**Kick-off: foam fighter-jet quadcopter**

Our toy range has small quadcopters but nothing that looks like an aircraft. Shops want a foam quadcopter in the shape of a twin-fin stealth fighter, for hobby beginners of 14 and over. It is a cheap product, and cost counts in every choice. Plan for 100,000 a year.

What it must do:
- Take off vertically, hold its height unaided and flip on command. Thrust is to be at least 1.4 times the flying weight at nominal cell voltage.
- Hover for 6 minutes on a charge.
- Weigh no more than 45 g ready to fly.
- Measure 250 mm long, 180 mm wide and at most 80 mm high. The carton is already printed with these sizes.
- Stand and roll on wheels like a jet. A hard landing puts up to 3 N on any one wheel.
- Show lights on both sides.

What it must work with:
- Our 2.4 GHz handset, at 25 m outdoors.
- One 3.7 V lithium cell, charged outside the aircraft on our USB charger, which takes a two-pin plug of 2.0 mm pitch. Full-throttle power is 17 W at most at 3.7 V.

In the user's hands:
- The cell is changed after every flight, without a tool.
- Propellers break. The user replaces them by hand and must be able to tell which goes where.
- A rotor blocked by grass or a finger must not burn anything out.
- It flies indoors and outdoors in calm, dry weather.

We mould plastics and foams, thermoform, blow mould, weld, spray, print and assemble in house, with our own toolroom. Regular suppliers stamp, turn, die cast, wind springs, cut sheet and rubber, bend wire, populate circuit boards, and sell motors, cells and fasteners from stock.

Please come back with a layout, the loads worked through, and an honest list of what still needs testing.

---

Positions are in mm: x aft from midway between the front and rear rotors, y to the right, z up from the floor.

**1. What 45 g allows**

The craft weighs 0.44 N, so the rotors must give 1.4 × 45 = 63 gf. The other load case is 3 N on one wheel, about seven times the weight. Mass decides nearly everything, so the foam gives the shape and a small chassis carries the motors, cell and main legs.

**2. Four rotors in a swept wing**

- An X layout is the usual choice. Beside a cell box 22.8 wide, openings of 46 would have to be centred at y = ±34. The swept leading edge then keeps the front pair aft of about x = -9. The rear pair lands near x = 39 and breaks out of the trailing edge, which is at x = 56 there.
- A diamond fits: rotors at (±47.5, 0) and (2, ±39). The closest centres are 59.9 apart. Propellers of 42 leave 2 mm at the tips.

**3. Small motors, no gears**

- Each propeller is pressed on the 0.8 shaft of a coreless 7 × 16.5 motor. At 0.7 mN m and 36,000 rpm the shaft gives 2.6 W. With a 42 mm disc and an assumed figure of merit of 0.46, that is about 17.5 gf a rotor, 70 gf in all.
- An 8.5 × 20 motor would weigh about 1.8 times as much. Four would add some 8 g and break the mass limit.
- Two propellers turn each way, so their torques cancel. Speed differences steer the craft and no control surface moves.
- One pip under each blade and on its arm marks the clockwise hand. Two pips mark the other.

**4. A stiff cross under a soft body**

- Foam alone could carry the motors on spokes. A spoke 5 × 4 and 23 long, with a modulus near 10 MPa, would tilt its rotor by about 10° at full thrust.
- A PP trough 5 wide and 3.9 deep, with 0.9 walls, tilts about 0.2° on the longest free arm (27.6 mm).
- The lower shell is therefore PP, with a trough to each motor. An ABS frame, 1 mm thick, closes it. ABS takes the glue that holds the foam; PP is lighter and tougher.
- Crush ribs at 6.8 in the shell and 6.9 in the frame grip each 7 mm can, with 0.3 of end play. Two stirrups at each motor latch the halves, so the motor's pull goes straight into the arm.

**5. Balancing a long nose**

The rotors' mean centre is at x = 1. The 28 × 20 × 10 cell sits aft, centred at x = 9.6. The foam is hollowed under the canopy, in the spine and under the intakes. I estimate the centre of mass at x = 0.5. The price is that the cell box reaches 6 mm under the rear rotor's opening.

**6. A cell changed after every flight**

- A door under the belly turns on two moulded pivots and opens 100°. A U-shaped catch, 10 wide and 1.2 thick with 0.6 of grip, opens by fingernail. A screw would need a tool.
- The bay is 11.6 deep. A 2 mm foam pad steadies a new 10 mm cell and gives way as it swells to 11.
- The cell's AWG 22 leads loop under the belly to a downward-facing socket of 2.0 pitch, rated 9 A.

**7. Electronics and keyed leads**

- One board lies over the cell with receiver, controller, inertial sensor, barometer and motor switches. Open-cell foam shields the barometer from draught. The bent wire antenna is 30.4 long above the board, a quarter wave at 2.4 GHz.
- A blocked motor would draw 3.9 A. The controller holds each to 1.5 A and stops all four if one stays there for 0.3 s. Below 1.5 / 3.9 = 38% throttle a blocked motor never reaches that limit and can overheat, so the controller needs a second trip there.
- Motor leads run in the troughs to two-way plugs. The lights have three-way plugs with the middle way empty: too wide for a motor's socket, and a motor's plug closes no circuit in theirs. The four motor plugs are alike; only lead colours tell clockwise motors from the others.
- The light strips sit under the frame, so no wire ties the foam to the chassis.

**8. Landing on 3 N**

- Above the main wheels the wing is only 5 to 7 mm thick, too little to glue main legs into. Each snaps into a socket on an outrigger of the shell, 6 deep at the box and 2.2 wide. At 3 N it reaches about 6 MPa, midway along its taper. A flange round the socket also bears on a foam cushion.
- The nose gear's sole has about 70 mm² on the foam: 3 / 70 = 0.04 MPa, against some 0.2 MPa for this foam. An 18 mm tongue is glued into solid foam.
- The 13 mm wheels have the least strength in hand. Between spokes the rim sees about 17 MPa, against some 30 MPa for PP.

**Making 100,000 a year**

- Body and fins: steam-moulded EPP at 45 g a litre. Beads need about 3 mm to fill, which sets lips and tips. The body parts along the nose's chine and the wing's edge, with 2° of draft on the outline.
- Frame, shell and door: injection moulded without slides. Windows above the stirrups let the tool form the latches.
- Main legs and nose gear: two slides each, for the axle holes.
- Wheels and propellers: PP. Canopy: HIPS, sprayed silver.
- Pads are die-cut and the antenna is bent.
- Bought: motors, cell, connectors, switch, barometer, light strips, ten screws and three axle pins.

**Assembly**

1. Press the motors into the open shell, then their leads into the trough clips.
2. Drop the door's pivots into their seats and shut it.
3. Stick lights and cell pad to the frame, snap it on and drive four screws. Its fingers trap the pivots.
4. Screw down the soldered board and plug in motors and lights.
5. Pin the wheels and snap in the main legs.
6. Glue canopy, fins, nose gear and barometer pad to the body.
7. Glue the body to the frame and drive four deck screws.
8. Press on the propellers, matching pips. Fit the cell through the door.

In service the user changes only cell and propellers. The glued body makes a motor change a workshop job.

**Check against the brief**

- Size: met at 250 × 180 × 78. Length and span are nominal, so foam shrinkage must be held.
- Mass: pieces add up to about 44 g by estimate, without glue, paint and most chips. I carry 45 g; to be weighed, and the foam hollowed further if it is over.
- Thrust: 70 / 45 = 1.56 on paper; to be tested. On a half-charged cell I expect about 60 gf, or 1.3 times, so flips belong early in the flight.
- Hover: 4.4 A × 45 / 70 + 0.13 A = 2.96 A. A fifth should stay in the cell, so 6 minutes need 2.96 A × 0.1 h / 0.8 = 0.37 Ah. A cell 8 thick holds 0.3 Ah and would last 4.9 minutes. The cell is therefore 10 thick, about 2 g heavier: 0.3 × 10 / 8 = 0.375 Ah, if capacity grows with volume. That lasts 0.375 × 0.8 / 2.96 A = 0.101 h, or 6.1 minutes: too close to call met on an assumed thrust. To be tested, and the tightest target; if it falls short, the cell needs more capacity at the same weight.
- Power: (4 × 1.1 + 0.13) × 3.7 = 16.8 W at 3.7 V, 1% under the limit. Short peaks at the current limit miss it: (4 × 1.5 + 0.13) × 3.7 = 22.7 W. The controller must cap the total at 4.59 A, unless the buyer allows peaks, which is still to be asked. A freshly charged cell goes higher.
- 3 N on a wheel: to be tested. Wheel, outrigger and nose sole hold by calculation; the corner of the cell box, where the outrigger ends, is not calculated and must be before release.
- Cell change without a tool: met. Catch force, about 4 N, to be tested.
- Charger plug: the 2.0 pitch is met; the fit in our charger is to be tested.
- Propellers: marked, met. The force to push on and pull off by hand is to be tested; the shaft crushes the bore, so a refitted one grips less.
- Stands and rolls: met by estimate. The centre of mass at x = 0.5 lies between the nose wheel at -89.5 and the main wheels at 44.5.
- Lights on both sides: fitted, but they shine downward and do not show from above. Unless the buyer agrees to that, the strips must face outward.
- Blocked rotor: not yet met below 38% throttle. The second trip must be added, then the whole cut-out tested.
- Height hold, flips, 25 m range and outdoor flight: to be tested.
- Cost: not costed. Prices, and mould cavities for 100,000 a year, are still to be worked out.

design.py (build123d, millimetres) builds the pieces and their assembly, and ends with product, the parts list, where each made piece names the folder of its shop programs. Its other words: bodies: what moves as one, the first standing still; joins: how the copies of a body hold; joints: a tree, each at 0 in the pose drawn; after: joints that move first; holds_by: the pair that keeps a setting, or hand, or load; lifted: off the floor for this move; stops: copies that meet at the end of a range; rolls: how it runs on the floor; cables: drawn only; order: each copy with the way it comes from, and how far; show: about six seconds of the product at work; along: threaded on before the wire is fixed; limbs: a latch, tab or flap that bends as part of its piece; yearly: how many are made in a year; spec: the ratings, loads, sizes and flows of such a product; turn: leaves its place by turning; drives: what moves each axis; balances: it walks, flies, swims or balances. Part 1 of 2:

FILE: design.py
"""L0712 foam fighter-jet quadcopter. X runs from nose to tail, Y to the right wing, Z up from the floor."""

import functools
import math

from build123d import *


# Rotors: a diamond. Each has its centre, the direction of its arm, and its spin (1: anticlockwise from above).
ROTOR_X, SIDE_X, SIDE_Y = 47.5, 2, 39
ROTORS = {"front": (-ROTOR_X, 0, 180, 1), "left": (SIDE_X, -SIDE_Y, 270, -1), "rear": (ROTOR_X, 0, 0, 1), "right": (SIDE_X, SIDE_Y, 90, -1)}
DUCT_D = 46
PROP_D, PROP_PITCH, PROP_CAMBER = 42, 28, 0.02
BLADE_PLAN = [(1.2, 1.1, 1), (4.5, 2.2, 0.85), (8, 3.4, 0.8), (11.5, 4.1, 0.8), (15, 4.1, 0.8), (18, 3.4, 0.8), (20, 2.1, 0.75), (PROP_D / 2, 0.5, 0.4)]  # radius, half chord, thickness; the middle is as thick as PP needs
AEROFOIL = [(-1, 0), (-0.8, 0.65), (-0.55, 0.95), (0, 1), (0.5, 1), (0.85, 0.8), (1, 0.3)]  # from the trailing edge to the leading edge: the share of the thickness over the edge's
BLADE_EDGE, BLADE_STEEPEST, BLADE_Z = 0.2, 34, 2.7
PIP_D, PIP_H, PIP_AT, PIP_PITCH = 0.9, 0.25, 6.5, 2  # one pip under each blade and on the arm marks hand A, two mark hand B
HUB_D, HUB_H, HUB_Z, HUB_DIMPLE = 3.6, 5, 32.2, 1
HUB_BORE = 0.7  # square and blind: the 0.8 shaft crushes its flats and stops on its floor

# Coreless 716 motor
MOTOR_D, MOTOR_L, MOTOR_TOP = 7, 16.5, 30.5  # the length is over the end cap
SHAFT_D, SHAFT_L = 0.8, 5.6
BUSH_D, BUSH_H = 2.6, 0.6
HUB_BORE_L = MOTOR_TOP + SHAFT_L - HUB_Z

# Airframe: the right half of the plan, and the heights of the deck on a grid
EPP_GRAMS_A_LITRE = 45
FOAM_DRAFT, BORE_DRAFT, FOAM_PARTING = 2, 1, 34
LIP_IN, LIP_OUT = (-94, 10), (-82.5, 28)
WING_PLAN = [(-94, 0), LIP_IN, LIP_OUT, (-44.5, 31), (6, 90), (31.5, 90), (41.5, 79.5), (56.5, 34), (76.5, 58), (93, 58), (100, 38), (88.5, 23), (78, 14), (80.5, 8), (78, 0)]
DECK_Y = (0, 4, 8, 12, 16, 24, 32, 45, 62, 92)
DECK_Z = {
    -100: (35.6, 35.6, 35.5, 35.4, 35.3, 35.2, 35.2, 35.2, 35.2, 35.2),
    -80: (40.4, 40.3, 39.8, 39.1, 38.3, 36.6, 35.2, 35.2, 35.2, 35.2),
    -60: (43.2, 43.0, 42.4, 41.5, 40.3, 37.8, 35.5, 35.2, 35.2, 35.2),
    -40: (44.1, 43.9, 43.4, 42.4, 41.1, 38.3, 36.1, 35.4, 35.2, 35.2),
    -20: (44.4, 44.4, 44.2, 43.2, 41.7, 38.7, 36.8, 35.8, 35.7, 35.2),
    0: (42.9, 43.7, 44.5, 43.4, 41.6, 39.0, 37.2, 36.2, 36.1, 35.4),
    20: (41.9, 43.1, 44.4, 43.6, 42.0, 39.0, 37.2, 36.3, 36.3, 35.7),
    40: (41.4, 42.5, 43.5, 42.9, 41.3, 38.8, 37.1, 36.3, 36.3, 35.7),
    60: (40.8, 41.4, 41.4, 40.4, 39.4, 38.2, 36.9, 36.3, 36.2, 35.7),
    80: (38.0, 38.4, 38.2, 37.4, 37.2, 36.9, 36.6, 36.3, 36.2, 35.7),
    100: (36.5, 36.5, 36.5, 36.5, 36.5, 36.5, 36.5, 36.3, 36.2, 35.7),
    120: (36.3, 36.3, 36.3, 36.3, 36.3, 36.3, 36.3, 36.3, 36.2, 35.7),
}
UNDER_Z = (32.8, 32.6, 32.2, 32, 32, 32, 32, 32, 32.5, 33.1, 33.3, 33.3)  # lips and tips are 3 thick
TIP_RISE = 0.5
# x, half width, then the heights of keel, chine and crown
NOSE = [(-150, 1.0, 31.1, 32.0, 32.9), (-149, 2.7, 29.3, 32.0, 34.3), (-146, 4.5, 27.5, 32.2, 35.9), (-140, 6.3, 25.7, 32.5, 38.1), (-132, 7.9, 23.9, 33.0, 40.5),
        (-122, 9.3, 22.3, 33.6, 43.2), (-112, 10.0, 21.2, 34.2, 45.5), (-102, 10.4, 20.6, 34.8, 47.6), (-92, 10.8, 20.4, 35.4, 49.2), (-82, 11.2, 20.6, 36.0, 50.2),
        (-72, 11.6, 21.6, 36.6, 49.2), (-62, 11.6, 23.0, 37.2, 47.0)]
CROWN_LEAN, KEEL_LEAN = 0.25, 0.12
SPINE_LINE_X, SPINE_LINE_Z = -76, 39.6
TAIL_CONE = [(66, 4.6, 34.5, 40.6), (72, 4.6, 33.6, 39.9), (78, 4.2, 33.4, 40.2), (82, 3.4, 33.4, 39.2), (85, 2.2, 33.5, 37.2)]  # x, half width, bottom, top
BELLY = [(-96, 24.5, 18.5, 24.2), (-78, 27, 22, 24.4), (-60, 28.5, 24.5, 24.6), (-42, 29.5, 25.5, 25), (-24, 27, 21, 27.4), (-6, 22, 15, 31.5)]  # x, half width above and below, bottom
BELLY_TOP, INTAKE_SET_BACK, INTAKE_RAKE = 33.6, 0.5, 6
KEEL_L, KEEL_W, KEEL_R, KEEL_SLOPE = 53, 36.4, 6, 20  # the pad that the frame is glued to
RAIL_IN, RAIL_OUT, RAIL_TOP = 23.8, 30.8, 39.5
RAIL_PLAN = [(21.5, 22.5), (30, RAIL_IN), (83.5, RAIL_IN), (83.5, RAIL_OUT), (28, RAIL_OUT)]
POCKET_L, POCKET_W, POCKET_R, POCKET_TOP = 43.2, 26, 2.4, 38.5  # room for the board
ARM_SLOT_W, ARM_SLOT_TOP = 3, 31
FOAM_PLAY = 0.1
DECK_HOLE_D, DECK_SINK_D, DECK_SEAT_Z = 2.3, 3.8, 42.2
HOLLOW_PLAN, HOLLOW_TOP = [(-87, 11.5), (-83, 8), (-73.8, 8), (-66.2, 19.5), (-82.5, 18)], 33.4  # under the intakes, to lighten the nose
SPINE_HOLLOW_X, SPINE_HOLLOW, SPINE_HOLLOW_TOP = -77.4, (6.8, 8.8, 1.5), 44.4  # between them: length, width and corner

# Panel lines of the right half, as runs of points
LINE_W, LINE_DEPTH = 0.7, 0.5
PANEL_LINES = [
    [(-16, 7.8), (16, 7.8)], [(22, 7.8), (28, 7.8)], [(-32, 14.6), (33, 14.6)], [(-88, 23.7), (-73.5, 22.2), (-53, 21.8)], [(-43, 21.4), (-9, 21)],
    [(-27, 16), (-31.5, 21.2)], [(-92.5, 14.2), (-82, 16)], [(-80.6, 16), (SPINE_LINE_X, 11.8)], [(-73, 15.5), (-63, 15.5)], [(-65.2, 23.3), (-66.9, 27.2), (-57.5, 27.4), (-56.8, 23.1)],
    [(-18, 30), (-41, 30), (6.6, 86.2), (26, 86.2), (42.5, 33)], [(35.6, 86.5), (51.5, 35)],
    [(59.5, 34), (77.8, 55.3), (91.5, 55.3), (97.2, 38.2), (87, 25)], [(73.8, 50.4), (93.6, 33.4)], [(68, 32.6), (84.5, 32.6), (89.5, 28.3)], [(78, 23.2), (73.5, 14.5)],
]
SEAMS, SEAM_W, SEAM_DEPTH = [(-22.6, 28), (-16.2, 15)], 0.4, 0.2  # two hairlines across the deck: x and length
LOUVRE_X, LOUVRE_Y, LOUVRE_TOOTH = (-19.2, -10.3, -5.2, -0.1, 5), (14.6, 13.5, 12.4, 11.3, 10.2), 0.45
HATCHES = [(-2.4, 0, 9.4, 8.6, 1.6), (12, 0, 4, 8.6, 1.6), (17, 11.9, 12, 3.2, 1.5), (-32.2, 26.5, 16, 3.6, 1.7)]  # x, y, length, width, corner

# Canopy: x, half width at the sill, sill height, crown height
CANOPY = [(-121, 5.8, 38.5, 42.6), (-116, 7.1, 39.2, 45.2), (-110, 7.9, 39.9, 48.6), (-103, 8.4, 40.8, 51.2), (-96, 8.7, 41.7, 52.0), (-88, 8.8, 42.7, 51.6), (-80, 8.6, 43.7, 50.0)]
CANOPY_EDGE = [(-124, 52), (-115, 40), (-82.8, 44), (-82.3, 56), (-124, 56)]  # its cut-out, seen from the side
CANOPY_T, CANOPY_LEAN, CANOPY_SEAM, CANOPY_CORNER = 0.85, 0.1, 0.4, 2
WELL_X, WELL_L, WELL_W, WELL_FLOOR, WELL_DRAFT = -103.5, 16, 8.6, 25.8, 1.5  # ahead of the nose gear
STEP_X, STEP_FLOOR = -94, 38  # its shallow part over the nose gear

# Fins: the outline along the fuselage and up the fin
FIN_Y, FIN_LEAN = 25, 30
FIN_T, FIN_LINE_DEPTH = 3.6, 0.3  # 3 of foam stays between the lines
FIN_PLAN = [(25, 0), (79, 0), (85.3, 18), (75, 44), (59.5, 44.5)]
FIN_LINES = [[(31.5, 4), (60.6, 42), (73.4, 41.6), (82.6, 18), (77.6, 4), (72.3, 4), (69.6, 39.5)], [(35, 4), (69.5, 4)], [(56, 4), (54, 31)]]
FIN_TABS, TAB_T, TAB_DEPTH = [(30.5, 36.5), (59, 71)], 3.9, 3.5
TAB_STEP = FIN_Y - RAIL_IN  # the tabs lie flush with the rail's inner side, so 3 of foam stands outside them

# The cell and its bay
CELL_L, CELL_W, CELL_T, CELL_X, CELL_PLAY = 28, 20, 10, 9.6, 0.4  # a cell of size 102025 with its protection board
CELL_FRONT, CELL_REAR = CELL_X - CELL_L / 2, CELL_X + CELL_L / 2
BAY_H, CELL_PAD, CELL_PAD_T, CELL_PAD_X = 11.6, 12, 2, 8  # a swollen cell is 11 thick; the pad takes up the rest

# Frame (ABS) and lower shell (PP)
WALL, PLATE_T, DRAFT, DEEP_DRAFT, LEAD_IN = 0.9, 1, 1, 0.6, 0.3
SPLIT_Z = 26.2
FRAME_TOP, FLOOR_Z = SPLIT_Z + PLATE_T, SPLIT_Z - BAY_H
BOX_FRONT, BOX_END, BOX_W, BOX_R, BOX_BOTTOM = CELL_FRONT - 4.94, CELL_REAR + 6.9, 22.8, 1.8, FLOOR_Z - WALL  # battery box
OPENING_INSET = WALL + BAY_H * math.tan(math.radians(DRAFT))
PORCH_BOTTOM, PORCH_PLAN = 23.6, [(-23.4, 5.8), (-16, 5.8), (-16, 9.8), (BOX_FRONT + 2 * BOX_R, 9.8)]  # the tray round switch and battery socket
FRAME_PLAN = [(-23.4, 9.6), (-27, 12.2), (-27, 17), (-7, 17), (-7, BOX_W / 2), (-2, BOX_W / 2), (-2, 15), (20, 15), (23, BOX_W / 2), (BOX_END, BOX_W / 2)]  # its margin is the glue land
ARM_W, ARM_BOTTOM, ARM_BLEND, TROUGH_END = 5, 22.3, 1.2, -20.6
CUP_D, CUP_SEAT_D, CUP_EYE_D, GRIP_L = 9.1, 7.1, 4.6, 2.9
CUP_FLOOR, CUP_SHOULDER = MOTOR_TOP - MOTOR_L, MOTOR_TOP + 0.3  # the shoulder leaves the motor end play
CUP_CRUSH_D, CAP_CRUSH_D, CRUSH_R = 6.8, 6.9, 0.5  # crush ribs grip each motor at both ends, less tightly in ABS
SNAP_W, SNAP_L, SNAP_T, SNAP_GRIP, SNAP_PLAY, SNAP_BAR = 1.4, 5.4, 1.1, 0.45, 0.15, 1.4  # two stirrups at each cup latch the frame under ribs of the shell
SNAP_ROOM, SNAP_RAMP_IN, SNAP_RAMP_L = 0.25, 0.4, 1.2  # each rib begins with a ramp, and leaves the bar room to drop in under its end
SNAP_OUTER = CUP_D / 2 + SNAP_GRIP + SNAP_PLAY
SNAP_INNER, SNAP_WINDOW, SNAP_BAR_TOP = CUP_D / 2 + SNAP_PLAY / 3, SNAP_W + 2 * SNAP_PLAY, SPLIT_Z - SNAP_L - SNAP_ROOM
FOOT_D, FOOT_BOTTOM, FOOT_SOLE, LEAD_DUCT_W, LEAD_DUCT_R = 6, 11, 1, 4.2, 5.9
CLIPS_AT, CLIP_GAP = (8.5, 15), 1.35  # slits in each trough pinch the motor's leads
POST_X, POST_Y, POST_D, POST_PILOT, POST_PILOT_L, POST_CORE_D = 19, 8, 3.8, 1.35, 6, 1.9  # posts under the deck screws
LUG_X, LUG_Y, LUG_T, BOSS_D, BOSS_TOP, PILOT_D, CLEAR_D = 16, 13.4, 1.2, 3.2, 30.8, 1.1, 1.6
PLUG_WINDOW, LEAD_SLOT_W = (3.6, 4.8), 2.4
FRAME_VENTS = [(-4.2, 0, 8.4, 10.6), (-12.4, -3.6, 4, 7.6)]  # under the power transistors: x, y, length, width
OUTRIGGER_W, OUTRIGGER_H = 2.2, 6  # from the box's rear corners to the legs
SMALL_SCREW, DECK_SCREW, DECK_SHOULDER = (1.4, 4), (1.7, 8), (2.2, 3.4)  # diameter and length; the shoulder clamps on the post
PILOT_L, PILOT_TAPER = 3.7, 0.03  # blind, so that no point reaches the cell

# Battery door, its moulded pivots and its catch
KNUCKLE_R, KNUCKLE_W, STUB_D, STUB_L, STUB_PLAY, DOOR_PLAY, DOOR_OPEN = 1.6, 2.4, 1.6, 2, 0.15, 0.25, 100
HINGE_X, HINGE_Z = CELL_FRONT - CELL_PLAY - KNUCKLE_R, BOX_BOTTOM + KNUCKLE_R
SEAT_Y, SEAT_TOP = 8.4, HINGE_Z + 2.4  # each pivot lies in an open seat of the shell, and a finger of the frame shuts it in
DOOR_W, DOOR_END, DOOR_NECK_L = BOX_W - 2 * (OPENING_INSET + DOOR_PLAY), BOX_END - OPENING_INSET - DOOR_PLAY, 2.7
SHELF_X, SHELF_T = CELL_REAR + CELL_PLAY, 1
CATCH_X = SHELF_X + 4.5
CATCH_W, CATCH_T, CATCH_GAP, CATCH_ROOM, CATCH_TOP, CATCH_GRIP, CATCH_PRESS = 10, 1.2, 1.3, 0.8, 20, 0.6, 10
CATCH_TAB, LIP_W, LIP_L, LIP_T = 2.5, 4.4, 0.6, 0.9  # the tab ends in a lip for the nail, between two guard ribs of its height
GUARD_T, GUARD_START, GUARD_RAMP = 1, 3.5, 6
VENTS, VENT_L, VENT_W, VENT_PITCH = 5, 10.4, 2.4, 4.5

# Undercarriage
NOSE_WHEEL_X = -89.5
MAIN_X, MAIN_Y = 44.5, 31  # the main legs stand under the wing roots
WHEEL_D, RIM_W, RIM_T, WHEEL_HUB_D, WHEEL_HUB_W, SPOKES, SPOKE_W, SPOKE_T = 13, 1.6, 0.9, 3.2, 2.4, 4, 0.9, 1.2
AXLE_Z = WHEEL_D / 2
PIN_D, PIN_L, PIN_FREE, PIN_HEAD, KNURL_D, KNURL_L, KNURL_TEETH = 1, 5, 1.2, (1.8, 0.3), 1.2, 1.2, 6
FORK_GAP, CHEEK_T, FORK_BELOW, NOSE_FORK_L = 2.8, 1.2, 1.8, 5
LEG_T, LEG_W, TENON, TENON_PLAY, TENON_CRUSH = 3, 2.4, 3, 0.2, 0.05  # crush ribs take up the tenon's play
LEG_SOCKET, LEG_SOCKET_BOTTOM, LEG_SOCKET_TOP = TENON + 2 * WALL, SPLIT_Z - GRIP_L, SPLIT_Z + GRIP_L
LEDGE_Y, HOOK_T, HOOK_GRIP, HOOK_PLAY, HOOK_L = 3.2, 1.6, 0.6, 0.15, 7  # a spring hook holds each leg in its socket
FLANGE_W, CUSHION_SLOPE = 11.4, 10  # a flange round each socket bears on a foam cushion under the wing
POD_TOP = 23.5
POD_PLAN = [(-112, 3.5), (-104, 3.5), (-104, 5), (-95, 5), (-95, 4.3), (-84, 4.3)]
POD_SIDE = [(-113, 20), (-109.5, 15.8), (-106, 13.8), (-104, 15.2), (-102, 14), (-94.5, 17), (-94.2, 16.7), (-83, 16.7)]
SOLE_X, SOLE_L, SOLE_W, SOLE_T, SOLE_TOP = -89, 9.6, 8.3, 1.2, POD_SIDE[-1][1]
TONGUE_L, TONGUE_T, TONGUE_H = 4.6, 2, 18  # the nose gear's tongue is glued in solid foam

# Electrics
BOARD_L, BOARD_W, BOARD_T, BOARD_Z, BOARD_R, POST_ROOM = 40.4, 22.6, 0.8, 30.6, 1, 2.4
BOARD_TOP = BOARD_Z + BOARD_T
BOARD_SCREWS, BOARD_RESTS, REST_D = [(-8.6, 8.6), (13.5, -8.4)], [(-13, -9.4), (11, 9.4)], 2
LEAD_D, LEAD_BEND, LEAD_PITCH, LEAD_PAIR = 0.7, 2.15, 1.2, 0.72  # AWG 28; their pitch at the plug, and side by side
RISE_X, RISE_Y, REAR_RAMP = 20.8, 12.1, 5  # where the leads pass the board's edge; the rear pair climbs over the cell
SOCKET_Y, LIGHT_SOCKET_X = 7.2, -3.9
SOCKETS = {"front": (-12.9, 0, 270), "left": (SIDE_X, -SOCKET_Y, 0), "rear": (15.9, 0, 90), "right": (SIDE_X, SOCKET_Y, 180),
           "left light": (LIGHT_SOCKET_X, -SOCKET_Y, 0), "right light": (LIGHT_SOCKET_X, SOCKET_Y, 180)}
LIGHTS = [name for name in SOCKETS if name not in ROTORS]
EZ_SIDE, EZ_L, EZ_MOUTH, EZ_H, EZ_MATED, EZ_WALL, EZ_LEAD_Z = 0.9, 4.5, 2.5, 1.55, 1.65, 0.45, 0.95  # Molex Pico-EZmate, 1.2 pitch: pressed in from above, the leads leave level
MOTOR_WAYS, LIGHT_WAYS = 2, 3  # a light's plug is too wide for a motor's socket, and its middle way is empty
CELL_PLUG = dict(length=5.9, width=3.6, height=7, mated=10.5, wall=0.5)  # BT2.0, 2.0 pitch
PLUG_GRIP = 0.03
POWER_AT, POWER_PITCH, POWER_PLAY = (-12.8, 5.2), 2, 0.3  # the battery socket hangs under the board, its mouth flush with the belly
POWER_LEAD_D, POWER_BEND, POWER_LOOP_Y = 1.6, 4.85, 17.4  # AWG 22, 32 long
CELL_LEAD_X, CELL_LEAD_Z, LEAD_NOTCH = CELL_FRONT + 1.8, FLOOR_Z + 1.8, (2.4, 5.6)  # the leads leave the cell's corner through a notch in the box
SWITCH_X, SWITCH_L, SWITCH_W, SWITCH_H, SWITCH_TRAVEL, HANDLE, HANDLE_L = -18.3, 8.6, 3.6, 3.5, 2, 1.5, 7  # SS12D00G7
SLOT_SPARE = 0.45  # the slot takes the handle in either position
BARO_AT, BARO_SIZE, PAD_SIZE, PAD_T, PAD_R = (11, 0), (2, 2.5, 1), 5, 7, 0.8
ANTENNA_AT, ANTENNA_D, ANTENNA_UP, ANTENNA_L, ANTENNA_R, ANTENNA_HOLE = (10.5, 4.1), 0.5, 6, 25, 1.5, 0.7
ANTENNA_TAIL = BOARD_T + 0.5
STRIP_X, STRIP_Y, STRIP_L, STRIP_W, STRIP_T, STRIP_LEDS, LED_PITCH = -8.5, 14.7, 18, 4, 0.4, 3, 5

ROTOR_PLACES = [Location((x, y), angle) for x, y, angle, _ in ROTORS.values()]  # local +X points outward along the arm
SNAP_PLACES = [place * Rot(0, 0, turn) for place in ROTOR_PLACES for turn in (-90, 90)]
POSTS = [(i * POST_X, j * POST_Y) for i in (-1, 1) for j in (-1, 1)]
REAR_LUGS = [(LUG_X, -LUG_Y), (LUG_X, LUG_Y)]
LUGS = POSTS[:2] + REAR_LUGS  # the shell's front screws go into the feet of the front posts
LEGS = [(MAIN_X, -MAIN_Y), (MAIN_X, MAIN_Y)]
LEG_PLACES = [Location((x, y), 180 * (y < 0)) for x, y in LEGS]  # local +Y points outboard
ON_FACE = (Align.CENTER, Align.CENTER, Align.MIN)
UNDER_FACE = (Align.CENTER, Align.CENTER, Align.MAX)
UP, DOWN = (0, 0, 1), (0, 0, -1)


def level(z):
    return Plane.XY.offset(z)


def both_sides(half):
    """A whole outline, anticlockwise, from the points of its right half, nose first."""
    return [(x, -y) for x, y in half] + [(x, y) for x, y in half[::-1] if y]


def strokes(runs, width):
    """Round-ended strips along runs of points."""
    with BuildSketch(mode=Mode.PRIVATE) as sketch:
        for run in runs:
            for a, b in zip(run, run[1:]):
                SlotCenterPoint(((a[0] + b[0]) / 2, (a[1] + b[1]) / 2), b, width)
    return sketch.sketch


def extrude_drafted(builder, amount, angle, mode=Mode.ADD):
    """Extrudes the builder's last sketch along Z with draft: a positive angle narrows it as it goes."""
    prisms = []
    for face in builder.pending_faces:
        prism, neutral = Solid.extrude(face, (0, 0, amount)), Plane(face.center(), z_dir=(0, 0, amount))
        prisms.append(prism.draft([side for side in prism.faces() if abs(side.normal_at().Z) < 0.5], neutral, angle))
    add(prisms, mode=mode)
    builder.pending_faces, builder.pending_face_planes = [], []


def inside_corners(sketch):
    """The vertices at which a sketch's outline turns inward, between edges long enough for a blend."""
    face, ring = sketch.faces().sort_by(SortBy.AREA)[-1], PolarLocations(0.1, 12, start_angle=5).local_locations
    cramped = [v for edge in face.edges() if edge.length < 2 * ARM_BLEND for v in edge.vertices()]
    return [v for v in face.vertices() if v not in cramped and sum(face.is_inside(Vector(v) + step.position) for step in ring) > 7]


def bow(x, half, base, top, lean):
    """An arch across the fuselage at x, from height base to top; lean tips its feet inward."""
    pull = base + (top - base) * 4 / 3
    return Edge.make_bezier((x, half, base), (x, half * (1 - lean), pull), (x, -half * (1 - lean), pull), (x, -half, base))


def deck_body(sunk=0.0):
    """The wing's skin before it is trimmed to the plan; sunk lowers it to the floor of the panel lines."""
    ys, sections = [-y for y in DECK_Y[:0:-1]] + list(DECK_Y), []
    tip, knee = DECK_Y[-1], DECK_Y[-2]
    for (x, heights), under in zip(DECK_Z.items(), UNDER_Z):
        under -= 20 * sunk
        top = [(x, y, z - sunk) for y, z in zip(ys, heights[:0:-1] + heights)]
        below = [top[-1], (x, tip, under + TIP_RISE), (x, knee, under), (x, -knee, under), (x, -tip, under + TIP_RISE), top[0]]
        sections.append(Wire([Edge.make_spline(top, parameters=ys), *Wire.make_polygon(below, close=False).edges()]))
    return Solid.make_loft(sections)


def nose_body():
    return Solid.make_loft([Wire([bow(x, half, chine, crown, CROWN_LEAN), bow(x, half, chine, keel, KEEL_LEAN)]) for x, half, keel, chine, crown in NOSE])


def canopy_body(inset=0.0):
    rows = [(x, half - inset, sill, crown - inset * (1.15 if x < -105 else 1)) for x, half, sill, crown in CANOPY]
    return Solid.make_loft([Wire([bow(x, half, sill, crown, CANOPY_LEAN), Edge.make_line((x, -half, sill), (x, half, sill))]) for x, half, sill, crown in rows])


def canopy_cutout(seam=0.0):
    with BuildPart(mode=Mode.PRIVATE) as cutout:
        with BuildSketch(Plane.XZ) as side:
            Polygon(*[(x + seam * (x > -100), z) for x, z in CANOPY_EDGE], align=None)
            fillet(side.vertices().sort_by_distance(CANOPY_EDGE[2])[0], CANOPY_CORNER)
        extrude(amount=30, both=True)
    return cutout.part


def panel_lines():
    """The cutter for the lines, louvres and hatches of the deck."""
    louvres = [[(x + LOUVRE_TOOTH * (-1) ** k, y) for k, y in enumerate(LOUVRE_Y)] for x in LOUVRE_X]
    with BuildPart(mode=Mode.PRIVATE) as cutter:
        with BuildSketch(level(FOAM_PARTING)):
            add(strokes(PANEL_LINES + louvres, LINE_W))
            for x, y, length, width, corner in HATCHES:
                with Locations((x, y)):
                    RectangleRounded(length, width, corner)
                    RectangleRounded(length - 2 * LINE_W, width - 2 * LINE_W, corner - LINE_W, mode=Mode.SUBTRACT)
            mirror(about=Plane.XZ)
        extrude(amount=15, dir=UP)
        add(deck_body(LINE_DEPTH), mode=Mode.SUBTRACT)
    return cutter.part


def hairlines():
    """The cutter for the fine seams across the deck."""
    with BuildPart(mode=Mode.PRIVATE) as cutter:
        with BuildSketch(level(FOAM_PARTING)):
            add(strokes([[(x, -length / 2), (x, length / 2)] for x, length in SEAMS], SEAM_W))
        extrude(amount=15, dir=UP)
        add(deck_body(SEAM_DEPTH), mode=Mode.SUBTRACT)
    return cutter.part


def pod_form():
    """The stepped pod under the nose."""
    with BuildPart(mode=Mode.PRIVATE) as form:
        with BuildSketch(level(POD_TOP)):
            Polygon(*both_sides(POD_PLAN), align=None)
        extrude_drafted(form, -12, DRAFT)
        with BuildSketch(Plane.XZ):
            Polygon(*POD_SIDE, (POD_SIDE[-1][0], POD_TOP + 2), (POD_SIDE[0][0], POD_TOP + 2), align=None)
        extrude(amount=10, both=True, mode=Mode.INTERSECT)
    return form.part


def leg_flanges():
    """The flanges round the leg sockets, in plan; the outboard edge is the ledge for the hook."""
    with BuildSketch(mode=Mode.PRIVATE) as flanges:
        with Locations(*[place * Pos(0, LEDGE_Y) for place in LEG_PLACES]):
            RectangleRounded(FLANGE_W, FLANGE_W / 2 + LEDGE_Y, 1.5, align=(Align.CENTER, Align.MAX))
    return flanges.sketch


@functools.cache
def make_airframe():
    with BuildPart() as belly:
        add(Solid.make_loft([Wire.make_polygon([(x, above, BELLY_TOP), (x, below, z), (x, -below, z), (x, -above, BELLY_TOP)]) for x, above, below, z in BELLY]))
        with BuildSketch(Plane(origin=(INTAKE_SET_BACK, 0, FOAM_PARTING))):  # raked intake mouths
            Polygon(*both_sides([(-110, LIP_OUT[1]), LIP_OUT, LIP_IN]), align=None)
        extrude(amount=15, dir=(math.tan(math.radians(INTAKE_RAKE)), 0, -1), mode=Mode.SUBTRACT)

    with BuildPart() as nose:
        add(nose_body())
        add(pod_form())
        with BuildPart(mode=Mode.SUBTRACT):  # the line round the spine
            with Locations((SPINE_LINE_X, 0, SPINE_LINE_Z)):
                Box(LINE_W, 30, 15, align=ON_FACE)
            add(Pos(0, 0, -1.5 * LINE_DEPTH) * nose_body(), mode=Mode.SUBTRACT)
        add(canopy_cutout(CANOPY_SEAM), mode=Mode.SUBTRACT)

    with BuildPart() as airframe:
        for reach in (12, -4):  # wings and tailplanes, drafted both ways from the parting
            with BuildSketch(level(FOAM_PARTING)):
                Polygon(*both_sides(WING_PLAN), align=None)
            extrude_drafted(airframe, reach, FOAM_DRAFT)
        add(deck_body(), mode=Mode.INTERSECT)
        add(belly.part)
        add(nose.part)
        add(Solid.make_loft([Wire([bow(x, half, FOAM_PARTING, top, KEEL_LEAN), bow(x, half, FOAM_PARTING, low - 1, KEEL_LEAN)]) for x, half, low, top in TAIL_CONE]))
        with BuildSketch(level(FRAME_TOP)):
            RectangleRounded(KEEL_L, KEEL_W, KEEL_R)
        extrude_drafted(airframe, FOAM_PARTING - FRAME_TOP - 1, -KEEL_SLOPE)
        with BuildSketch(level(SPLIT_Z)):  # cushions over the main legs
            add(leg_flanges())
        extrude_drafted(airframe, FOAM_PARTING - SPLIT_Z - 1, -CUSHION_SLOPE)
        for side in (-1, 1):  # fin rails and their slots
            with BuildSketch(level(FOAM_PARTING + 1)):
                Polygon(*[(x, side * y) for x, y in RAIL_PLAN[::side]], align=None)
            extrude_drafted(airframe, RAIL_TOP - FOAM_PARTING - 1, FOAM_DRAFT)
            with BuildSketch(level(RAIL_TOP - TAB_DEPTH - FOAM_PLAY)):
                for start, end in FIN_TABS:
                    with Locations(((start + end) / 2, side * (RAIL_IN + TAB_T / 2))):
                        Rectangle(end - start + FOAM_PLAY, TAB_T + FOAM_PLAY)
            extrude_drafted(airframe, TAB_DEPTH + 1, -BORE_DRAFT, Mode.SUBTRACT)

        flare = 20 * math.tan(math.radians(BORE_DRAFT))
        with Locations(*[(x, y, FOAM_PARTING) for x, y, *_ in ROTORS.values()]):  # rotor ducts
            Cone(DUCT_D / 2, DUCT_D / 2 + flare, 20, align=ON_FACE, mode=Mode.SUBTRACT)
            Cone(DUCT_D / 2 + flare, DUCT_D / 2, 20, align=UNDER_FACE, mode=Mode.SUBTRACT)

        with BuildSketch(level(SPLIT_Z)):  # board pocket
            RectangleRounded(POCKET_L, POCKET_W, POCKET_R)
        extrude_drafted(airframe, POCKET_TOP - SPLIT_Z, BORE_DRAFT, Mode.SUBTRACT)
        with BuildSketch(level(SPLIT_Z)):  # a slot over each arm, and room for the frame's bosses
            Rectangle(2 * ROTOR_X, ARM_SLOT_W)
            with Locations((SIDE_X, 0)):
                Rectangle(ARM_SLOT_W, 2 * SIDE_Y)
            with Locations((LUG_X, 0)):
                SlotCenterToCenter(2 * LUG_Y, BOSS_D + 4 * FOAM_PLAY, rotation=90)
        extrude_drafted(airframe, ARM_SLOT_TOP - SPLIT_Z, BORE_DRAFT, Mode.SUBTRACT)
        with BuildSketch(level(FRAME_TOP)):  # seat of the frame's front corners
            Polygon(*both_sides(FRAME_PLAN), align=None)
            offset(amount=3 * FOAM_PLAY, kind=Kind.INTERSECTION)
        extrude(amount=-2, mode=Mode.SUBTRACT)
        with BuildSketch(level(LEG_SOCKET_TOP)):  # seats of the leg sockets, open toward the hooks
            with Locations(*[place * Pos(0, -LEG_SOCKET / 2 - FOAM_PLAY) for place in LEG_PLACES]):
                Rectangle(LEG_SOCKET + 2 * FOAM_PLAY, FLANGE_W, align=(Align.CENTER, Align.MIN))
        extrude_drafted(airframe, -4, -BORE_DRAFT, Mode.SUBTRACT)
        for x, floor in ((WELL_X, WELL_FLOOR), (STEP_X, STEP_FLOOR)):  # a well under the canopy lightens the nose
            with BuildSketch(level(floor)):
                with Locations((x, 0)):
                    RectangleRounded(WELL_L, WELL_W, 3)
            extrude_drafted(airframe, 20, -WELL_DRAFT, Mode.SUBTRACT)
        with BuildSketch(level(SPINE_HOLLOW_TOP)):
            with Locations((SPINE_HOLLOW_X, 0)):
                RectangleRounded(*SPINE_HOLLOW)
        extrude_drafted(airframe, -26, -DEEP_DRAFT, Mode.SUBTRACT)
        with BuildSketch(level(HOLLOW_TOP)) as hollows:
            Polygon(*HOLLOW_PLAN, align=None)
            fillet(hollows.vertices(), 1.5)
            mirror(about=Plane.XZ)
        extrude_drafted(airframe, -15, -BORE_DRAFT, Mode.SUBTRACT)
        with BuildSketch(level(SOLE_TOP)):  # socket of the nose gear's tongue
            with Locations((NOSE_WHEEL_X, 0)):
                RectangleRounded(TONGUE_L + FOAM_PLAY, TONGUE_T + FOAM_PLAY, 0.5)
        extrude_drafted(airframe, TONGUE_H + LEAD_IN, DEEP_DRAFT, Mode.SUBTRACT)
        with Locations(*[(x, y, DECK_SEAT_Z) for x, y in POSTS]):  # sunk deck screws
            Cylinder(DECK_SINK_D / 2, 4, align=ON_FACE, mode=Mode.SUBTRACT)
            Cone(DECK_HOLE_D / 2 + 0.1, DECK_HOLE_D / 2, 5, align=UNDER_FACE, mode=Mode.SUBTRACT)
        add(panel_lines(), mode=Mode.SUBTRACT)
        add(hairlines(), mode=Mode.SUBTRACT)
    return airframe.part


def make_canopy():
    with BuildPart() as canopy:
        add(canopy_body())
        add(canopy_cutout(), mode=Mode.INTERSECT)
        add(canopy_body(CANOPY_T), mode=Mode.SUBTRACT)
    return canopy.part


def fin_root():
    """The top of the rail, as the left fin sees it: the fin lies on its inner face, its span along Y."""
    lean = math.radians(FIN_LEAN)
    return Plane(origin=(0, 0, 0), x_dir=(1, 0, 0), z_dir=(0, math.cos(lean), -math.sin(lean)))


def make_left_fin():
    with BuildPart() as fin:
        with BuildSketch():
            Polygon(*FIN_PLAN, align=None)
        extrude_drafted(fin, FIN_T, FOAM_DRAFT)
        split(bisect_by=fin_root())
        with BuildSketch(Plane.XY, level(FIN_T - FIN_LINE_DEPTH)):
            add(strokes(FIN_LINES, LINE_W))
        extrude(amount=FIN_LINE_DEPTH, mode=Mode.SUBTRACT)
        with BuildSketch(fin_root()):
            for start, end in FIN_TABS:
                with Locations((start, TAB_STEP)):
                    Rectangle(end - start, TAB_T, align=(Align.MIN, Align.MAX))
        extrude(amount=-TAB_DEPTH)
    return fin.part


def make_right_fin():
    with BuildPart() as fin:
        add(mirror(make_left_fin(), about=Plane.XZ, mode=Mode.PRIVATE))
    return fin.part


def blade_point(x, y, spin, lift=0.0):
    """A point of the cambered blade at radius x, lift above its middle surface; the leading edge is the high one."""
    slope = spin * min(PROP_PITCH / (2 * math.pi * x), math.tan(math.radians(BLADE_STEEPEST)))
    return (x, y, BLADE_Z + slope * y - PROP_CAMBER * y * y + lift * math.hypot(1, slope))


def blade_line(x, half, thick, spin, side):
    """The back (side 1), the face (-1) or the middle line (0) of the aerofoil at radius x."""
    points = [blade_point(x, spin * half * along, spin, side * (BLADE_EDGE + (thick - BLADE_EDGE) * share) / 2) for along, share in AEROFOIL]
    return Edge.make_spline(points, parameters=[along for along, _ in AEROFOIL])


def pips(spin):
    """How far the marks of a hand lie from the rotor's axis."""
    return [PIP_AT + k * PIP_PITCH for k in range(1 if spin < 0 else 2)]


def propeller(spin):
    with BuildPart() as blade:
        sections = []
        for row in BLADE_PLAN:
            back, face = blade_line(*row, spin, 1), blade_line(*row, spin, -1)
            sections.append(Wire([back, Edge.make_line(back @ 1, face @ 1), face, Edge.make_line(face @ 0, back @ 0)]))
        add(Solid.make_loft(sections))
        with Locations(*[(x, 0, BLADE_Z - WALL / 2 - PIP_H) for x in pips(spin)]):
            Cylinder(PIP_D / 2, WALL / 2 + PIP_H, align=ON_FACE)
    with BuildPart() as prop:
        Cylinder(HUB_D / 2, HUB_H, align=ON_FACE)
        fillet(prop.edges().sort_by(Axis.Z)[-1], 0.4)
        with PolarLocations(0, 2):
            add(blade.part)
        Box(HUB_BORE, HUB_BORE, HUB_BORE_L, align=ON_FACE, mode=Mode.SUBTRACT)
        Cone(HUB_BORE / 2 + LEAD_IN, HUB_BORE / 3, 1.5 * LEAD_IN, align=ON_FACE, mode=Mode.SUBTRACT)
        with Locations((0, 0, HUB_H)):
            Cone(HUB_DIMPLE / 3, HUB_DIMPLE / 2, LEAD_IN, align=UNDER_FACE, mode=Mode.SUBTRACT)
    return prop.part


def make_propeller_a():
    return propeller(-1)


def make_propeller_b():
    return propeller(1)


def arms(width):
    """The cross of the four arms, in plan."""
    with BuildSketch(mode=Mode.PRIVATE) as cross:
        Rectangle(2 * ROTOR_X, width)
        with Locations((SIDE_X, 0)):
            Rectangle(width, 2 * SIDE_Y)
    return cross.sketch


def crush_ribs(bore):
    """Four ribs that stand on the floor of a motor cup and run out in a lead-in."""
    with BuildPart(mode=Mode.PRIVATE) as ribs:
        with PolarLocations(bore / 2 + CRUSH_R, 4, start_angle=45):
            Cylinder(CRUSH_R, GRIP_L, align=ON_FACE)
        chamfer(ribs.edges().group_by(Axis.Z)[-1], LEAD_IN)
    return ribs.part


def stirrup():
    """It hangs outside a motor cup, along +X; its bar rides over the shell's rib and latches under it."""
    with BuildPart(mode=Mode.PRIVATE) as latch:
        with BuildSketch(level(SPLIT_Z)):
            with Locations((SNAP_INNER + SNAP_T, 0)):
                Rectangle(SNAP_T + WALL, SNAP_WINDOW + 2 * SNAP_T, align=(Align.MAX, Align.CENTER))
        extrude(amount=PLATE_T)
        with BuildSketch(level(SPLIT_Z)):
            with Locations((SNAP_INNER, 0)):
                Rectangle(SNAP_T, SNAP_WINDOW + 2 * SNAP_T, align=(Align.MIN, Align.CENTER))
        extrude_drafted(latch, SNAP_BAR_TOP - SNAP_BAR - SPLIT_Z, DEEP_DRAFT)
        chamfer(latch.edges().group_by(Axis.Z)[0].sort_by(Axis.X)[0], SNAP_GRIP)
        with BuildSketch(level(SNAP_BAR_TOP)):
            with Locations((SNAP_INNER, 0)):
                Rectangle(4 * WALL, SNAP_WINDOW)
        extrude_drafted(latch, FRAME_TOP - SNAP_BAR_TOP, -DEEP_DRAFT, Mode.SUBTRACT)
    return latch.part


def power_window():
    """The guide round the battery socket, in plan."""
    with BuildSketch(mode=Mode.PRIVATE) as window:
        with Locations(POWER_AT):
            RectangleRounded(CELL_PLUG["width"] + 2 * POWER_PLAY, CELL_PLUG["length"] + 2 * POWER_PLAY, POWER_PLAY)
    return window.sketch


def make_frame():
    with BuildPart() as frame:
        with BuildSketch(level(SPLIT_Z)) as plan:
            Polygon(*both_sides(FRAME_PLAN), align=None)
            fillet(plan.vertices(), ARM_BLEND)
            add(arms(ARM_W))
            fillet(inside_corners(plan), ARM_BLEND)
            # windows for the switch, the battery socket and the motors' plugs
            with Locations((SWITCH_X - 0.6, 0)):
                RectangleRounded(SWITCH_W + 2, SWITCH_L + 0.8, 0.5, mode=Mode.SUBTRACT)
            add(power_window(), mode=Mode.SUBTRACT)
            for x, y, length, width in FRAME_VENTS:
                with Locations((x, y)):
                    RectangleRounded(length, width, ARM_BLEND, mode=Mode.SUBTRACT)
            with Locations((RISE_X - 2.8, 0), Location((SIDE_X, RISE_Y - 3.6), 90), Location((SIDE_X, 3.6 - RISE_Y), 90)):
                RectangleRounded(*PLUG_WINDOW, 0.5, mode=Mode.SUBTRACT)
            with Locations((-RISE_X, 0), Location((SIDE_X, RISE_Y - 0.6), 90), Location((SIDE_X, 0.6 - RISE_Y), 90)):
                RectangleRounded(5, LEAD_SLOT_W, 0.5, mode=Mode.SUBTRACT)
            with Locations((RISE_X + REAR_RAMP / 2 - 0.5, 0)):
                RectangleRounded(REAR_RAMP + 3, LEAD_SLOT_W, 0.5, mode=Mode.SUBTRACT)
        extrude(amount=PLATE_T)
        with Locations(*[place * Pos(-inward, 0, FRAME_TOP) for place, (*_, spin) in zip(ROTOR_PLACES, ROTORS.values()) for inward in pips(spin)]):
            Cylinder(PIP_D / 2, PIP_H, align=ON_FACE)
        with BuildSketch(level(SPLIT_Z)):  # fingers shut the door's pivots in, and locate the frame on the shell
            with Locations(*[(HINGE_X, side * (SEAT_Y + STUB_L / 2 - STUB_PLAY)) for side in (-1, 1)]):
                RectangleRounded(STUB_D + STUB_PLAY, STUB_L - STUB_PLAY, LEAD_IN + 0.2)
        extrude_drafted(frame, HINGE_Z + STUB_D / 2 + STUB_PLAY - SPLIT_Z, DEEP_DRAFT)
        chamfer(frame.edges().group_by(Axis.Z)[0], LEAD_IN)

        with BuildSketch(level(SPLIT_Z)):  # caps over the motors
            with Locations(*ROTOR_PLACES):
                Circle(CUP_D / 2)
        extrude_drafted(frame, CUP_SHOULDER + WALL - SPLIT_Z, DRAFT)
        fillet(frame.edges().group_by(Axis.Z)[-1], 0.6)
        with Locations(*SNAP_PLACES):
            add(stirrup())
        with Locations(*[(x, y, SPLIT_Z) for x, y, *_ in ROTORS.values()]):
            Cylinder(CUP_SEAT_D / 2, CUP_SHOULDER - SPLIT_Z, align=ON_FACE, mode=Mode.SUBTRACT)
            Cone(CUP_SEAT_D / 2 + LEAD_IN, CUP_SEAT_D / 2, CUP_SHOULDER - GRIP_L - SPLIT_Z, align=ON_FACE, mode=Mode.SUBTRACT)
            Cylinder(CUP_EYE_D / 2, 10, align=ON_FACE, mode=Mode.SUBTRACT)
        with Locations(*[Location((x, y, CUP_SHOULDER), (180, 0, 0)) for x, y, *_ in ROTORS.values()]):
            add(crush_ribs(CAP_CRUSH_D))

        for places, diameter, top in ((POSTS, POST_D, POCKET_TOP), (REAR_LUGS, BOSS_D, BOSS_TOP), (BOARD_SCREWS, BOSS_D, BOARD_Z), (BOARD_RESTS, REST_D, BOARD_Z)):
            with BuildSketch(level(SPLIT_Z)):
                with Locations(*places):
                    Circle(diameter / 2)
            extrude_drafted(frame, top - SPLIT_Z, DRAFT)
        with Locations(*[(x, y, POCKET_TOP) for x, y in POSTS]):
            Cone(POST_PILOT / 2 - 0.04, POST_PILOT / 2 + 0.04, POST_PILOT_L, align=UNDER_FACE, mode=Mode.SUBTRACT)
            Cone(POST_PILOT / 2, POST_PILOT / 2 + LEAD_IN / 2, LEAD_IN / 2, align=UNDER_FACE, mode=Mode.SUBTRACT)
        with Locations(*[(x, y, SPLIT_Z) for x, y in POSTS[2:]]):
            Cone(POST_CORE_D / 2, POST_CORE_D / 2 - 0.15, POCKET_TOP - POST_PILOT_L - WALL - SPLIT_Z, align=ON_FACE, mode=Mode.SUBTRACT)
        with Locations(*[(x, y, SPLIT_Z) for x, y in LUGS]):
            Cone(PILOT_D / 2 + PILOT_TAPER, PILOT_D / 2 - PILOT_TAPER, PILOT_L, align=ON_FACE, mode=Mode.SUBTRACT)
        with Locations(*[(x, y, BOARD_Z) for x, y in BOARD_SCREWS]):
            Cone(PILOT_D / 2 - PILOT_TAPER, PILOT_D / 2 + PILOT_TAPER, PILOT_L, align=UNDER_FACE, mode=Mode.SUBTRACT)
    return frame.part


def box_plan(inset=0.0):
    with BuildSketch(mode=Mode.PRIVATE) as box:
        with Locations(((BOX_FRONT + BOX_END) / 2, 0)):
            RectangleRounded(BOX_END - BOX_FRONT - 2 * inset, BOX_W - 2 * inset, BOX_R - inset)
    return box.sketch


def shell_form(inset=0.0):
    """The lower shell's outside; with inset, the room in it."""
    with BuildPart(mode=Mode.PRIVATE) as form:
        with BuildSketch(level(SPLIT_Z)):
            add(box_plan(inset))
        extrude_drafted(form, BOX_BOTTOM + inset - SPLIT_Z, DRAFT)
        with BuildSketch(level(SPLIT_Z)) as troughs:
            add(arms(ARM_W - 2 * inset))
            with Locations((TROUGH_END - inset, 0)):  # the front trough ends in the tray, ahead of the switch
                Rectangle(-TROUGH_END, ARM_W + 1, align=(Align.MIN, Align.CENTER), mode=Mode.SUBTRACT)
            add(box_plan(inset))
            fillet(inside_corners(troughs), ARM_BLEND + inset)
        extrude_drafted(form, ARM_BOTTOM + inset - SPLIT_Z, DRAFT)
        with BuildSketch(level(SPLIT_Z)) as tray:
            Polygon(*both_sides(PORCH_PLAN), align=None)
            if inset:
                offset(amount=-inset, kind=Kind.INTERSECTION)
            fillet(tray.vertices(), WALL)
        extrude_drafted(form, PORCH_BOTTOM + inset - SPLIT_Z, DRAFT)
        with BuildSketch(level(SPLIT_Z)):
            with Locations(*ROTOR_PLACES):
                Circle(CUP_D / 2 - inset)
        extrude_drafted(form, CUP_FLOOR - WALL + inset - SPLIT_Z, DEEP_DRAFT)
        with BuildSketch(level(SPLIT_Z)):  # feet, and the ducts in which the leads turn upward
            with Locations(*ROTOR_PLACES):
                Circle(FOOT_D / 2 - inset)
        extrude_drafted(form, FOOT_BOTTOM + FOOT_SOLE * bool(inset) - SPLIT_Z, DEEP_DRAFT)
        with BuildSketch(level(SPLIT_Z)):
            with Locations(*ROTOR_PLACES):
                Rectangle(LEAD_DUCT_R - inset, LEAD_DUCT_W - 2 * inset, align=(Align.MAX, Align.CENTER))
        extrude_drafted(form, FOOT_BOTTOM + FOOT_SOLE * bool(inset) - SPLIT_Z, DEEP_DRAFT)
    return form.part


def outrigger():
    """The right one: a beam that is deepest at the box's corner and tapers to the leg's socket."""
    root = Vector(BOX_END - BOX_R, BOX_W / 2 - BOX_R)
    out = (Vector(*LEGS[1]) - root).normalized()
    heel, toe = root + out * BOX_R + (0, 0, SPLIT_Z - OUTRIGGER_H), Vector(*LEGS[1], LEG_SOCKET_BOTTOM) - out * LEG_SOCKET * 0.75
    with BuildPart(mode=Mode.PRIVATE) as beam:
        with BuildSketch(level(SPLIT_Z)):
            add(strokes([[tuple(root)[:2], LEGS[1]]], OUTRIGGER_W))
        extrude_drafted(beam, -OUTRIGGER_H, DEEP_DRAFT)
        split(bisect_by=Plane(toe, z_dir=(toe - heel).cross(Vector(UP).cross(out))))
    return beam.part


def lead_clip():
    """Two jaws across a trough, with a lead-in."""
    with BuildPart(mode=Mode.PRIVATE) as clip:
        with BuildSketch(Plane.YZ):
            Polygon((CLIP_GAP / 2, ARM_BOTTOM + WALL), (ARM_W / 2 - WALL / 2, ARM_BOTTOM + WALL), (ARM_W / 2 - WALL / 2, SPLIT_Z - 0.2),
                    (CLIP_GAP / 2 + LEAD_IN, SPLIT_Z - 0.2), (CLIP_GAP / 2, SPLIT_Z - 0.2 - LEAD_IN), align=None)
            mirror(about=Plane.YZ)
        extrude(amount=WALL / 2, both=True)
    return clip.part


def stirrup_rib():
    """It stands on a motor cup, along +X; its ramp springs the frame's stirrup outward."""
    with BuildPart(mode=Mode.PRIVATE) as rib:
        with BuildSketch(level(SPLIT_Z)):
            with Locations((SNAP_OUTER, 0)):
                Rectangle(SNAP_GRIP + WALL, SNAP_W, align=(Align.MAX, Align.CENTER))
        extrude_drafted(rib, -SNAP_L, DEEP_DRAFT)
        split(bisect_by=Plane((SNAP_OUTER - SNAP_RAMP_IN, 0, SPLIT_Z), z_dir=(SNAP_RAMP_L, 0, SNAP_RAMP_IN)), keep=Keep.BOTTOM)
    return rib.part


def stub_slots():
    """The open seats of the door's pivots."""
    with BuildPart(mode=Mode.PRIVATE) as slots:
        with BuildSketch(Plane.XZ):
            with Locations((HINGE_X, HINGE_Z)):
                Circle(STUB_D / 2 + STUB_PLAY / 2)
                Rectangle(STUB_D + STUB_PLAY, SEAT_TOP - HINGE_Z, align=(Align.CENTER, Align.MIN))
            with Locations((HINGE_X, SEAT_TOP)):
                Trapezoid(STUB_D + STUB_PLAY + 2 * LEAD_IN, LEAD_IN, 45, rotation=180, align=(Align.CENTER, Align.MIN))
        extrude(amount=BOX_W / 2 - OPENING_INSET, both=True)
    return slots.part

def make_lower_shell():
    with BuildPart() as shell:
        add(shell_form())
        with BuildSketch(level(SPLIT_Z)):  # screw lugs, and the flanges over the legs
            with Locations((LUG_X, 0)):
                SlotCenterToCenter(2 * LUG_Y, BOSS_D, rotation=90)
            with Locations((-POST_X + 1.5, 0)):
                RectangleRounded(POST_D + 3, 2 * POST_Y + POST_D, POST_D / 2 - 0.1)
            with Locations(*LUGS):
                Circle(CLEAR_D / 2, mode=Mode.SUBTRACT)
            add(leg_flanges())
        extrude(amount=-LUG_T)
        add([outrigger(), outrigger().mirror(Plane.XZ)])
        for end in (LEG_SOCKET_BOTTOM, LEG_SOCKET_TOP):  # square sockets for the main legs
            with BuildSketch(level(SPLIT_Z)):
                with Locations(*LEGS):
                    RectangleRounded(LEG_SOCKET, LEG_SOCKET, WALL)
            extrude_drafted(shell, end - SPLIT_Z, DRAFT)
        with Locations(*[(x, y, SPLIT_Z) for x, y in LEGS]):
            Box(TENON, TENON, 2 * GRIP_L, mode=Mode.SUBTRACT)
        with BuildSketch(level(LEG_SOCKET_BOTTOM + LEAD_IN)):
            with Locations(*LEGS):
                Rectangle(TENON, TENON)
        extrude_drafted(shell, -LEAD_IN, -35, Mode.SUBTRACT)
        with Locations(*SNAP_PLACES):
            add(stirrup_rib())
        add(shell_form(WALL), mode=Mode.SUBTRACT)

        with Locations(*[(x, y, CUP_FLOOR) for x, y, *_ in ROTORS.values()]):
            add(crush_ribs(CUP_CRUSH_D))
        with Locations(*[(x, y, SPLIT_Z) for x, y, *_ in ROTORS.values()]):  # lead-in for the motors
            Cone(CUP_D / 2 - WALL - LEAD_IN / 3, CUP_D / 2 - WALL + 2 * LEAD_IN / 3, 2 * LEAD_IN, align=UNDER_FACE, mode=Mode.SUBTRACT)
        with BuildSketch(level(FOOT_BOTTOM)):  # the leads turn in a vent of the sole, where they can be seen
            with Locations(*[place * Pos(-LEAD_BEND, 0) for place in ROTOR_PLACES]):
                RectangleRounded(2 * LEAD_BEND, LEAD_PAIR + 2 * LEAD_D, 0.5)
        extrude(amount=FOOT_SOLE, mode=Mode.SUBTRACT)
        with Locations(*[place * Pos(-inward, 0) for place in ROTOR_PLACES for inward in CLIPS_AT]):
            add(lead_clip())

        with BuildSketch(level(FLOOR_Z)):  # door opening
            add(box_plan(OPENING_INSET))
        extrude(amount=-WALL, mode=Mode.SUBTRACT)
        with BuildSketch(level(ARM_BOTTOM)):  # slot for the switch's handle, and the window for the battery socket
            with Locations((SWITCH_X, 0)):
                RectangleRounded(HANDLE + 2 * SLOT_SPARE, HANDLE + SWITCH_TRAVEL + 2 * SLOT_SPARE, SLOT_SPARE)
            add(power_window())
        extrude(amount=PORCH_BOTTOM + WALL - ARM_BOTTOM, mode=Mode.SUBTRACT)
        with BuildSketch(level(BOX_BOTTOM)):  # seats of the door's pivots, which also stop the cell
            with Locations((BOX_FRONT + WALL, SEAT_Y)):
                Rectangle(CELL_FRONT - CELL_PLAY / 2 - BOX_FRONT - WALL, BOX_W / 2 - WALL - SEAT_Y, align=(Align.MIN, Align.MIN))
            mirror(about=Plane.XZ)
        extrude_drafted(shell, SEAT_TOP - BOX_BOTTOM, DEEP_DRAFT)
        add(stub_slots(), mode=Mode.SUBTRACT)
        with BuildSketch(level(FLOOR_Z)):  # the shelf stops door and cell, and takes the catch
            add(box_plan(WALL))
            with Locations((SHELF_X, 0)):
                Rectangle(BOX_END - SHELF_X, BOX_W, align=(Align.MIN, Align.CENTER), mode=Mode.INTERSECT)
                Rectangle(CATCH_X - SHELF_X, CATCH_W + 2 * CATCH_ROOM, align=(Align.MIN, Align.CENTER), mode=Mode.SUBTRACT)
        extrude(amount=SHELF_T)
        with BuildSketch(Plane.XZ.offset(-BOX_W / 2)):  # notch for the cell's leads
            with Locations((CELL_LEAD_X, BOX_BOTTOM)):
                Trapezoid(LEAD_NOTCH[0] + LEAD_IN, LEAD_NOTCH[1], 88, align=(Align.CENTER, Align.MIN))
        extrude(amount=OPENING_INSET + 0.1, mode=Mode.SUBTRACT)
    return shell.part


def catch_line():
    """The U-shaped catch from the side: foot, both ends of the bend, the barb's root and the finger tab, on its middle line."""
    first = SHELF_X + CATCH_T / 2 - HINGE_X
    second, free = first + CATCH_GAP + CATCH_T, CATCH_X - DOOR_PLAY - CATCH_T / 2 - HINGE_X
    top, barb = CATCH_TOP - HINGE_Z, FLOOR_Z + SHELF_T + 0.2 - HINGE_Z
    return [(first, -KNUCKLE_R), (first, top), (second, top), (free, barb), (free + 0.08, -KNUCKLE_R - CATCH_TAB)]


def guard_ribs():
    """They stiffen the door and stand either side of the catch's tab."""
    end, sole = DOOR_END - HINGE_X, -KNUCKLE_R - CATCH_TAB
    with BuildPart(mode=Mode.PRIVATE) as ribs:
        with BuildSketch(level(-KNUCKLE_R)):
            with Locations((GUARD_START, CATCH_W / 2 + CATCH_ROOM)):
                Rectangle(end - GUARD_START, GUARD_T, align=(Align.MIN, Align.MIN))
            mirror(about=Plane.XZ)
        extrude_drafted(ribs, -CATCH_TAB, 2 * DRAFT)
        with BuildSketch(Plane.XZ):
            Polygon((GUARD_START, -KNUCKLE_R), (GUARD_START + GUARD_RAMP, sole), (end - 1, sole), (end, sole + 1), (end, -KNUCKLE_R), align=None)
        extrude(amount=DOOR_W, both=True, mode=Mode.INTERSECT)
    return ribs.part


def make_battery_door():
    """Its origin lies on the hinge line."""
    foot, rise, fall, barb, tab = catch_line()
    face, end, t, lean = WALL - KNUCKLE_R, DOOR_END - HINGE_X, CATCH_T / 2, 0.08
    neck = SEAT_Y - DOOR_PLAY
    with BuildPart() as door:
        with BuildSketch(level(face)):
            with Locations((DOOR_NECK_L, 0)):
                RectangleRounded(end - DOOR_NECK_L, DOOR_W, BOX_R - OPENING_INSET, align=(Align.MIN, Align.CENTER))
            Rectangle(end / 2, 2 * neck, align=(Align.MIN, Align.CENTER))
            with Locations((foot[0] + t - lean, 0)):
                Rectangle(10, CATCH_W + 2 * CATCH_ROOM, align=(Align.MIN, Align.CENTER), mode=Mode.SUBTRACT)
            with Locations((CELL_X - HINGE_X, 0)), GridLocations(VENT_PITCH, 1, VENTS, 1):  # vents under the cell
                SlotOverall(VENT_L, VENT_W, rotation=90, mode=Mode.SUBTRACT)
        extrude(amount=-WALL)
        with BuildSketch(Plane.XZ):  # the front edge is rounded about the hinge, and stops the open door on the box's wall
            Circle(KNUCKLE_R)
            with Locations((0, face)):
                Rectangle(KNUCKLE_R, WALL, align=(Align.MAX, Align.MAX), mode=Mode.INTERSECT)
        extrude(amount=neck, both=True)
        with BuildSketch(Plane.XZ.offset(neck), Plane.XZ.offset(KNUCKLE_W - neck)):  # knuckles
            Circle(KNUCKLE_R)
            Rectangle(KNUCKLE_R, KNUCKLE_R, align=(Align.MIN, Align.MAX))
        extrude(amount=-KNUCKLE_W)
        with Locations(*[Location((0, side * neck, 0), (-side * 90, 0, 0)) for side in (-1, 1)]):  # pivots
            Cylinder(STUB_D / 2, STUB_L, align=ON_FACE)
        chamfer(door.edges(Select.LAST).filter_by(lambda edge: abs(edge.center().Y) > SEAT_Y + 1), LEAD_IN)
        add(guard_ribs())
        with BuildSketch(Plane.XZ):  # spring catch
            with BuildLine():
                Polyline((rise[0] + t, rise[1]), (foot[0] + t - lean, foot[1]), (foot[0] - t - lean, foot[1]), (rise[0] - t, rise[1]))
                TangentArc((rise[0] - t, rise[1]), (fall[0] + t, fall[1]), tangent=(0, 1))
                Polyline((fall[0] + t, fall[1]), (barb[0] + t, barb[1]), (tab[0] + t - 2 * lean, tab[1]), (tab[0] - t, tab[1]), (barb[0] - t, barb[1]), (fall[0] - t, fall[1]))
                TangentArc((fall[0] - t, fall[1]), (rise[0] + t, rise[1]), tangent=(0, 1))
            make_face()
        extrude(amount=CATCH_W / 2, both=True)
        with BuildSketch(Plane.XZ.offset(CATCH_W / 2), Plane.XZ.offset(-LIP_W / 2)):  # a barb at each side
            tip = CATCH_X + CATCH_GRIP - HINGE_X
            Polygon(barb, (tip, barb[1]), (tip, barb[1] + 0.4), (fall[0] + t, fall[1] - 1), align=None)
        extrude(amount=(LIP_W - CATCH_W) / 2)
        with BuildSketch(Plane.XZ):  # the lip between them
            back, lip = tab[0] + t, tab[1] + LIP_T
            Polygon(barb, tab, (back + LIP_L, tab[1]), (back + LIP_L, lip), (back, lip), (barb[0] + t, barb[1]), align=None)
        extrude(amount=LIP_W / 2, both=True)
    return door.part


def axle_hole():
    """Through both cheeks of a fork, with a lead-in at each side."""
    out = FORK_GAP / 2 + CHEEK_T
    with BuildPart(mode=Mode.PRIVATE) as hole:
        with BuildSketch():
            Polygon((0, 0), (PIN_D / 2, 0), (PIN_D / 2, out - LEAD_IN), (PIN_D / 2 + LEAD_IN, out + LEAD_IN), (0, out + LEAD_IN), align=None)
            mirror(about=Plane.XZ)
        revolve(axis=Axis.Y)
    return hole.part


def make_nose_gear():
    with BuildPart() as gear:
        with BuildSketch(level(SOLE_TOP)):  # the sole bears on the pod
            with Locations((SOLE_X, 0)):
                RectangleRounded(SOLE_L, SOLE_W, 0.5)
        extrude(amount=-SOLE_T)
        with BuildSketch(level(SOLE_TOP - SOLE_T / 2)):  # fork
            with Locations(*[(NOSE_WHEEL_X, side * (FORK_GAP + CHEEK_T) / 2) for side in (-1, 1)]):
                Rectangle(NOSE_FORK_L, CHEEK_T + 0.15)
        extrude_drafted(gear, AXLE_Z - FORK_BELOW - SOLE_TOP + SOLE_T / 2, DEEP_DRAFT)
        fillet(gear.edges(Select.NEW), SOLE_T / 2)
        fillet(gear.edges().group_by(Axis.Z)[0].filter_by(Axis.Y), 1.5)
        with BuildSketch(level(SOLE_TOP)):  # tongue
            with Locations((NOSE_WHEEL_X, 0)):
                RectangleRounded(TONGUE_L, TONGUE_T, 0.6)
        extrude_drafted(gear, TONGUE_H, DEEP_DRAFT)
        chamfer(gear.edges().group_by(Axis.Z)[-1], LEAD_IN)
        with Locations((NOSE_WHEEL_X, 0, AXLE_Z)):
            add(axle_hole(), mode=Mode.SUBTRACT)
    return gear.part
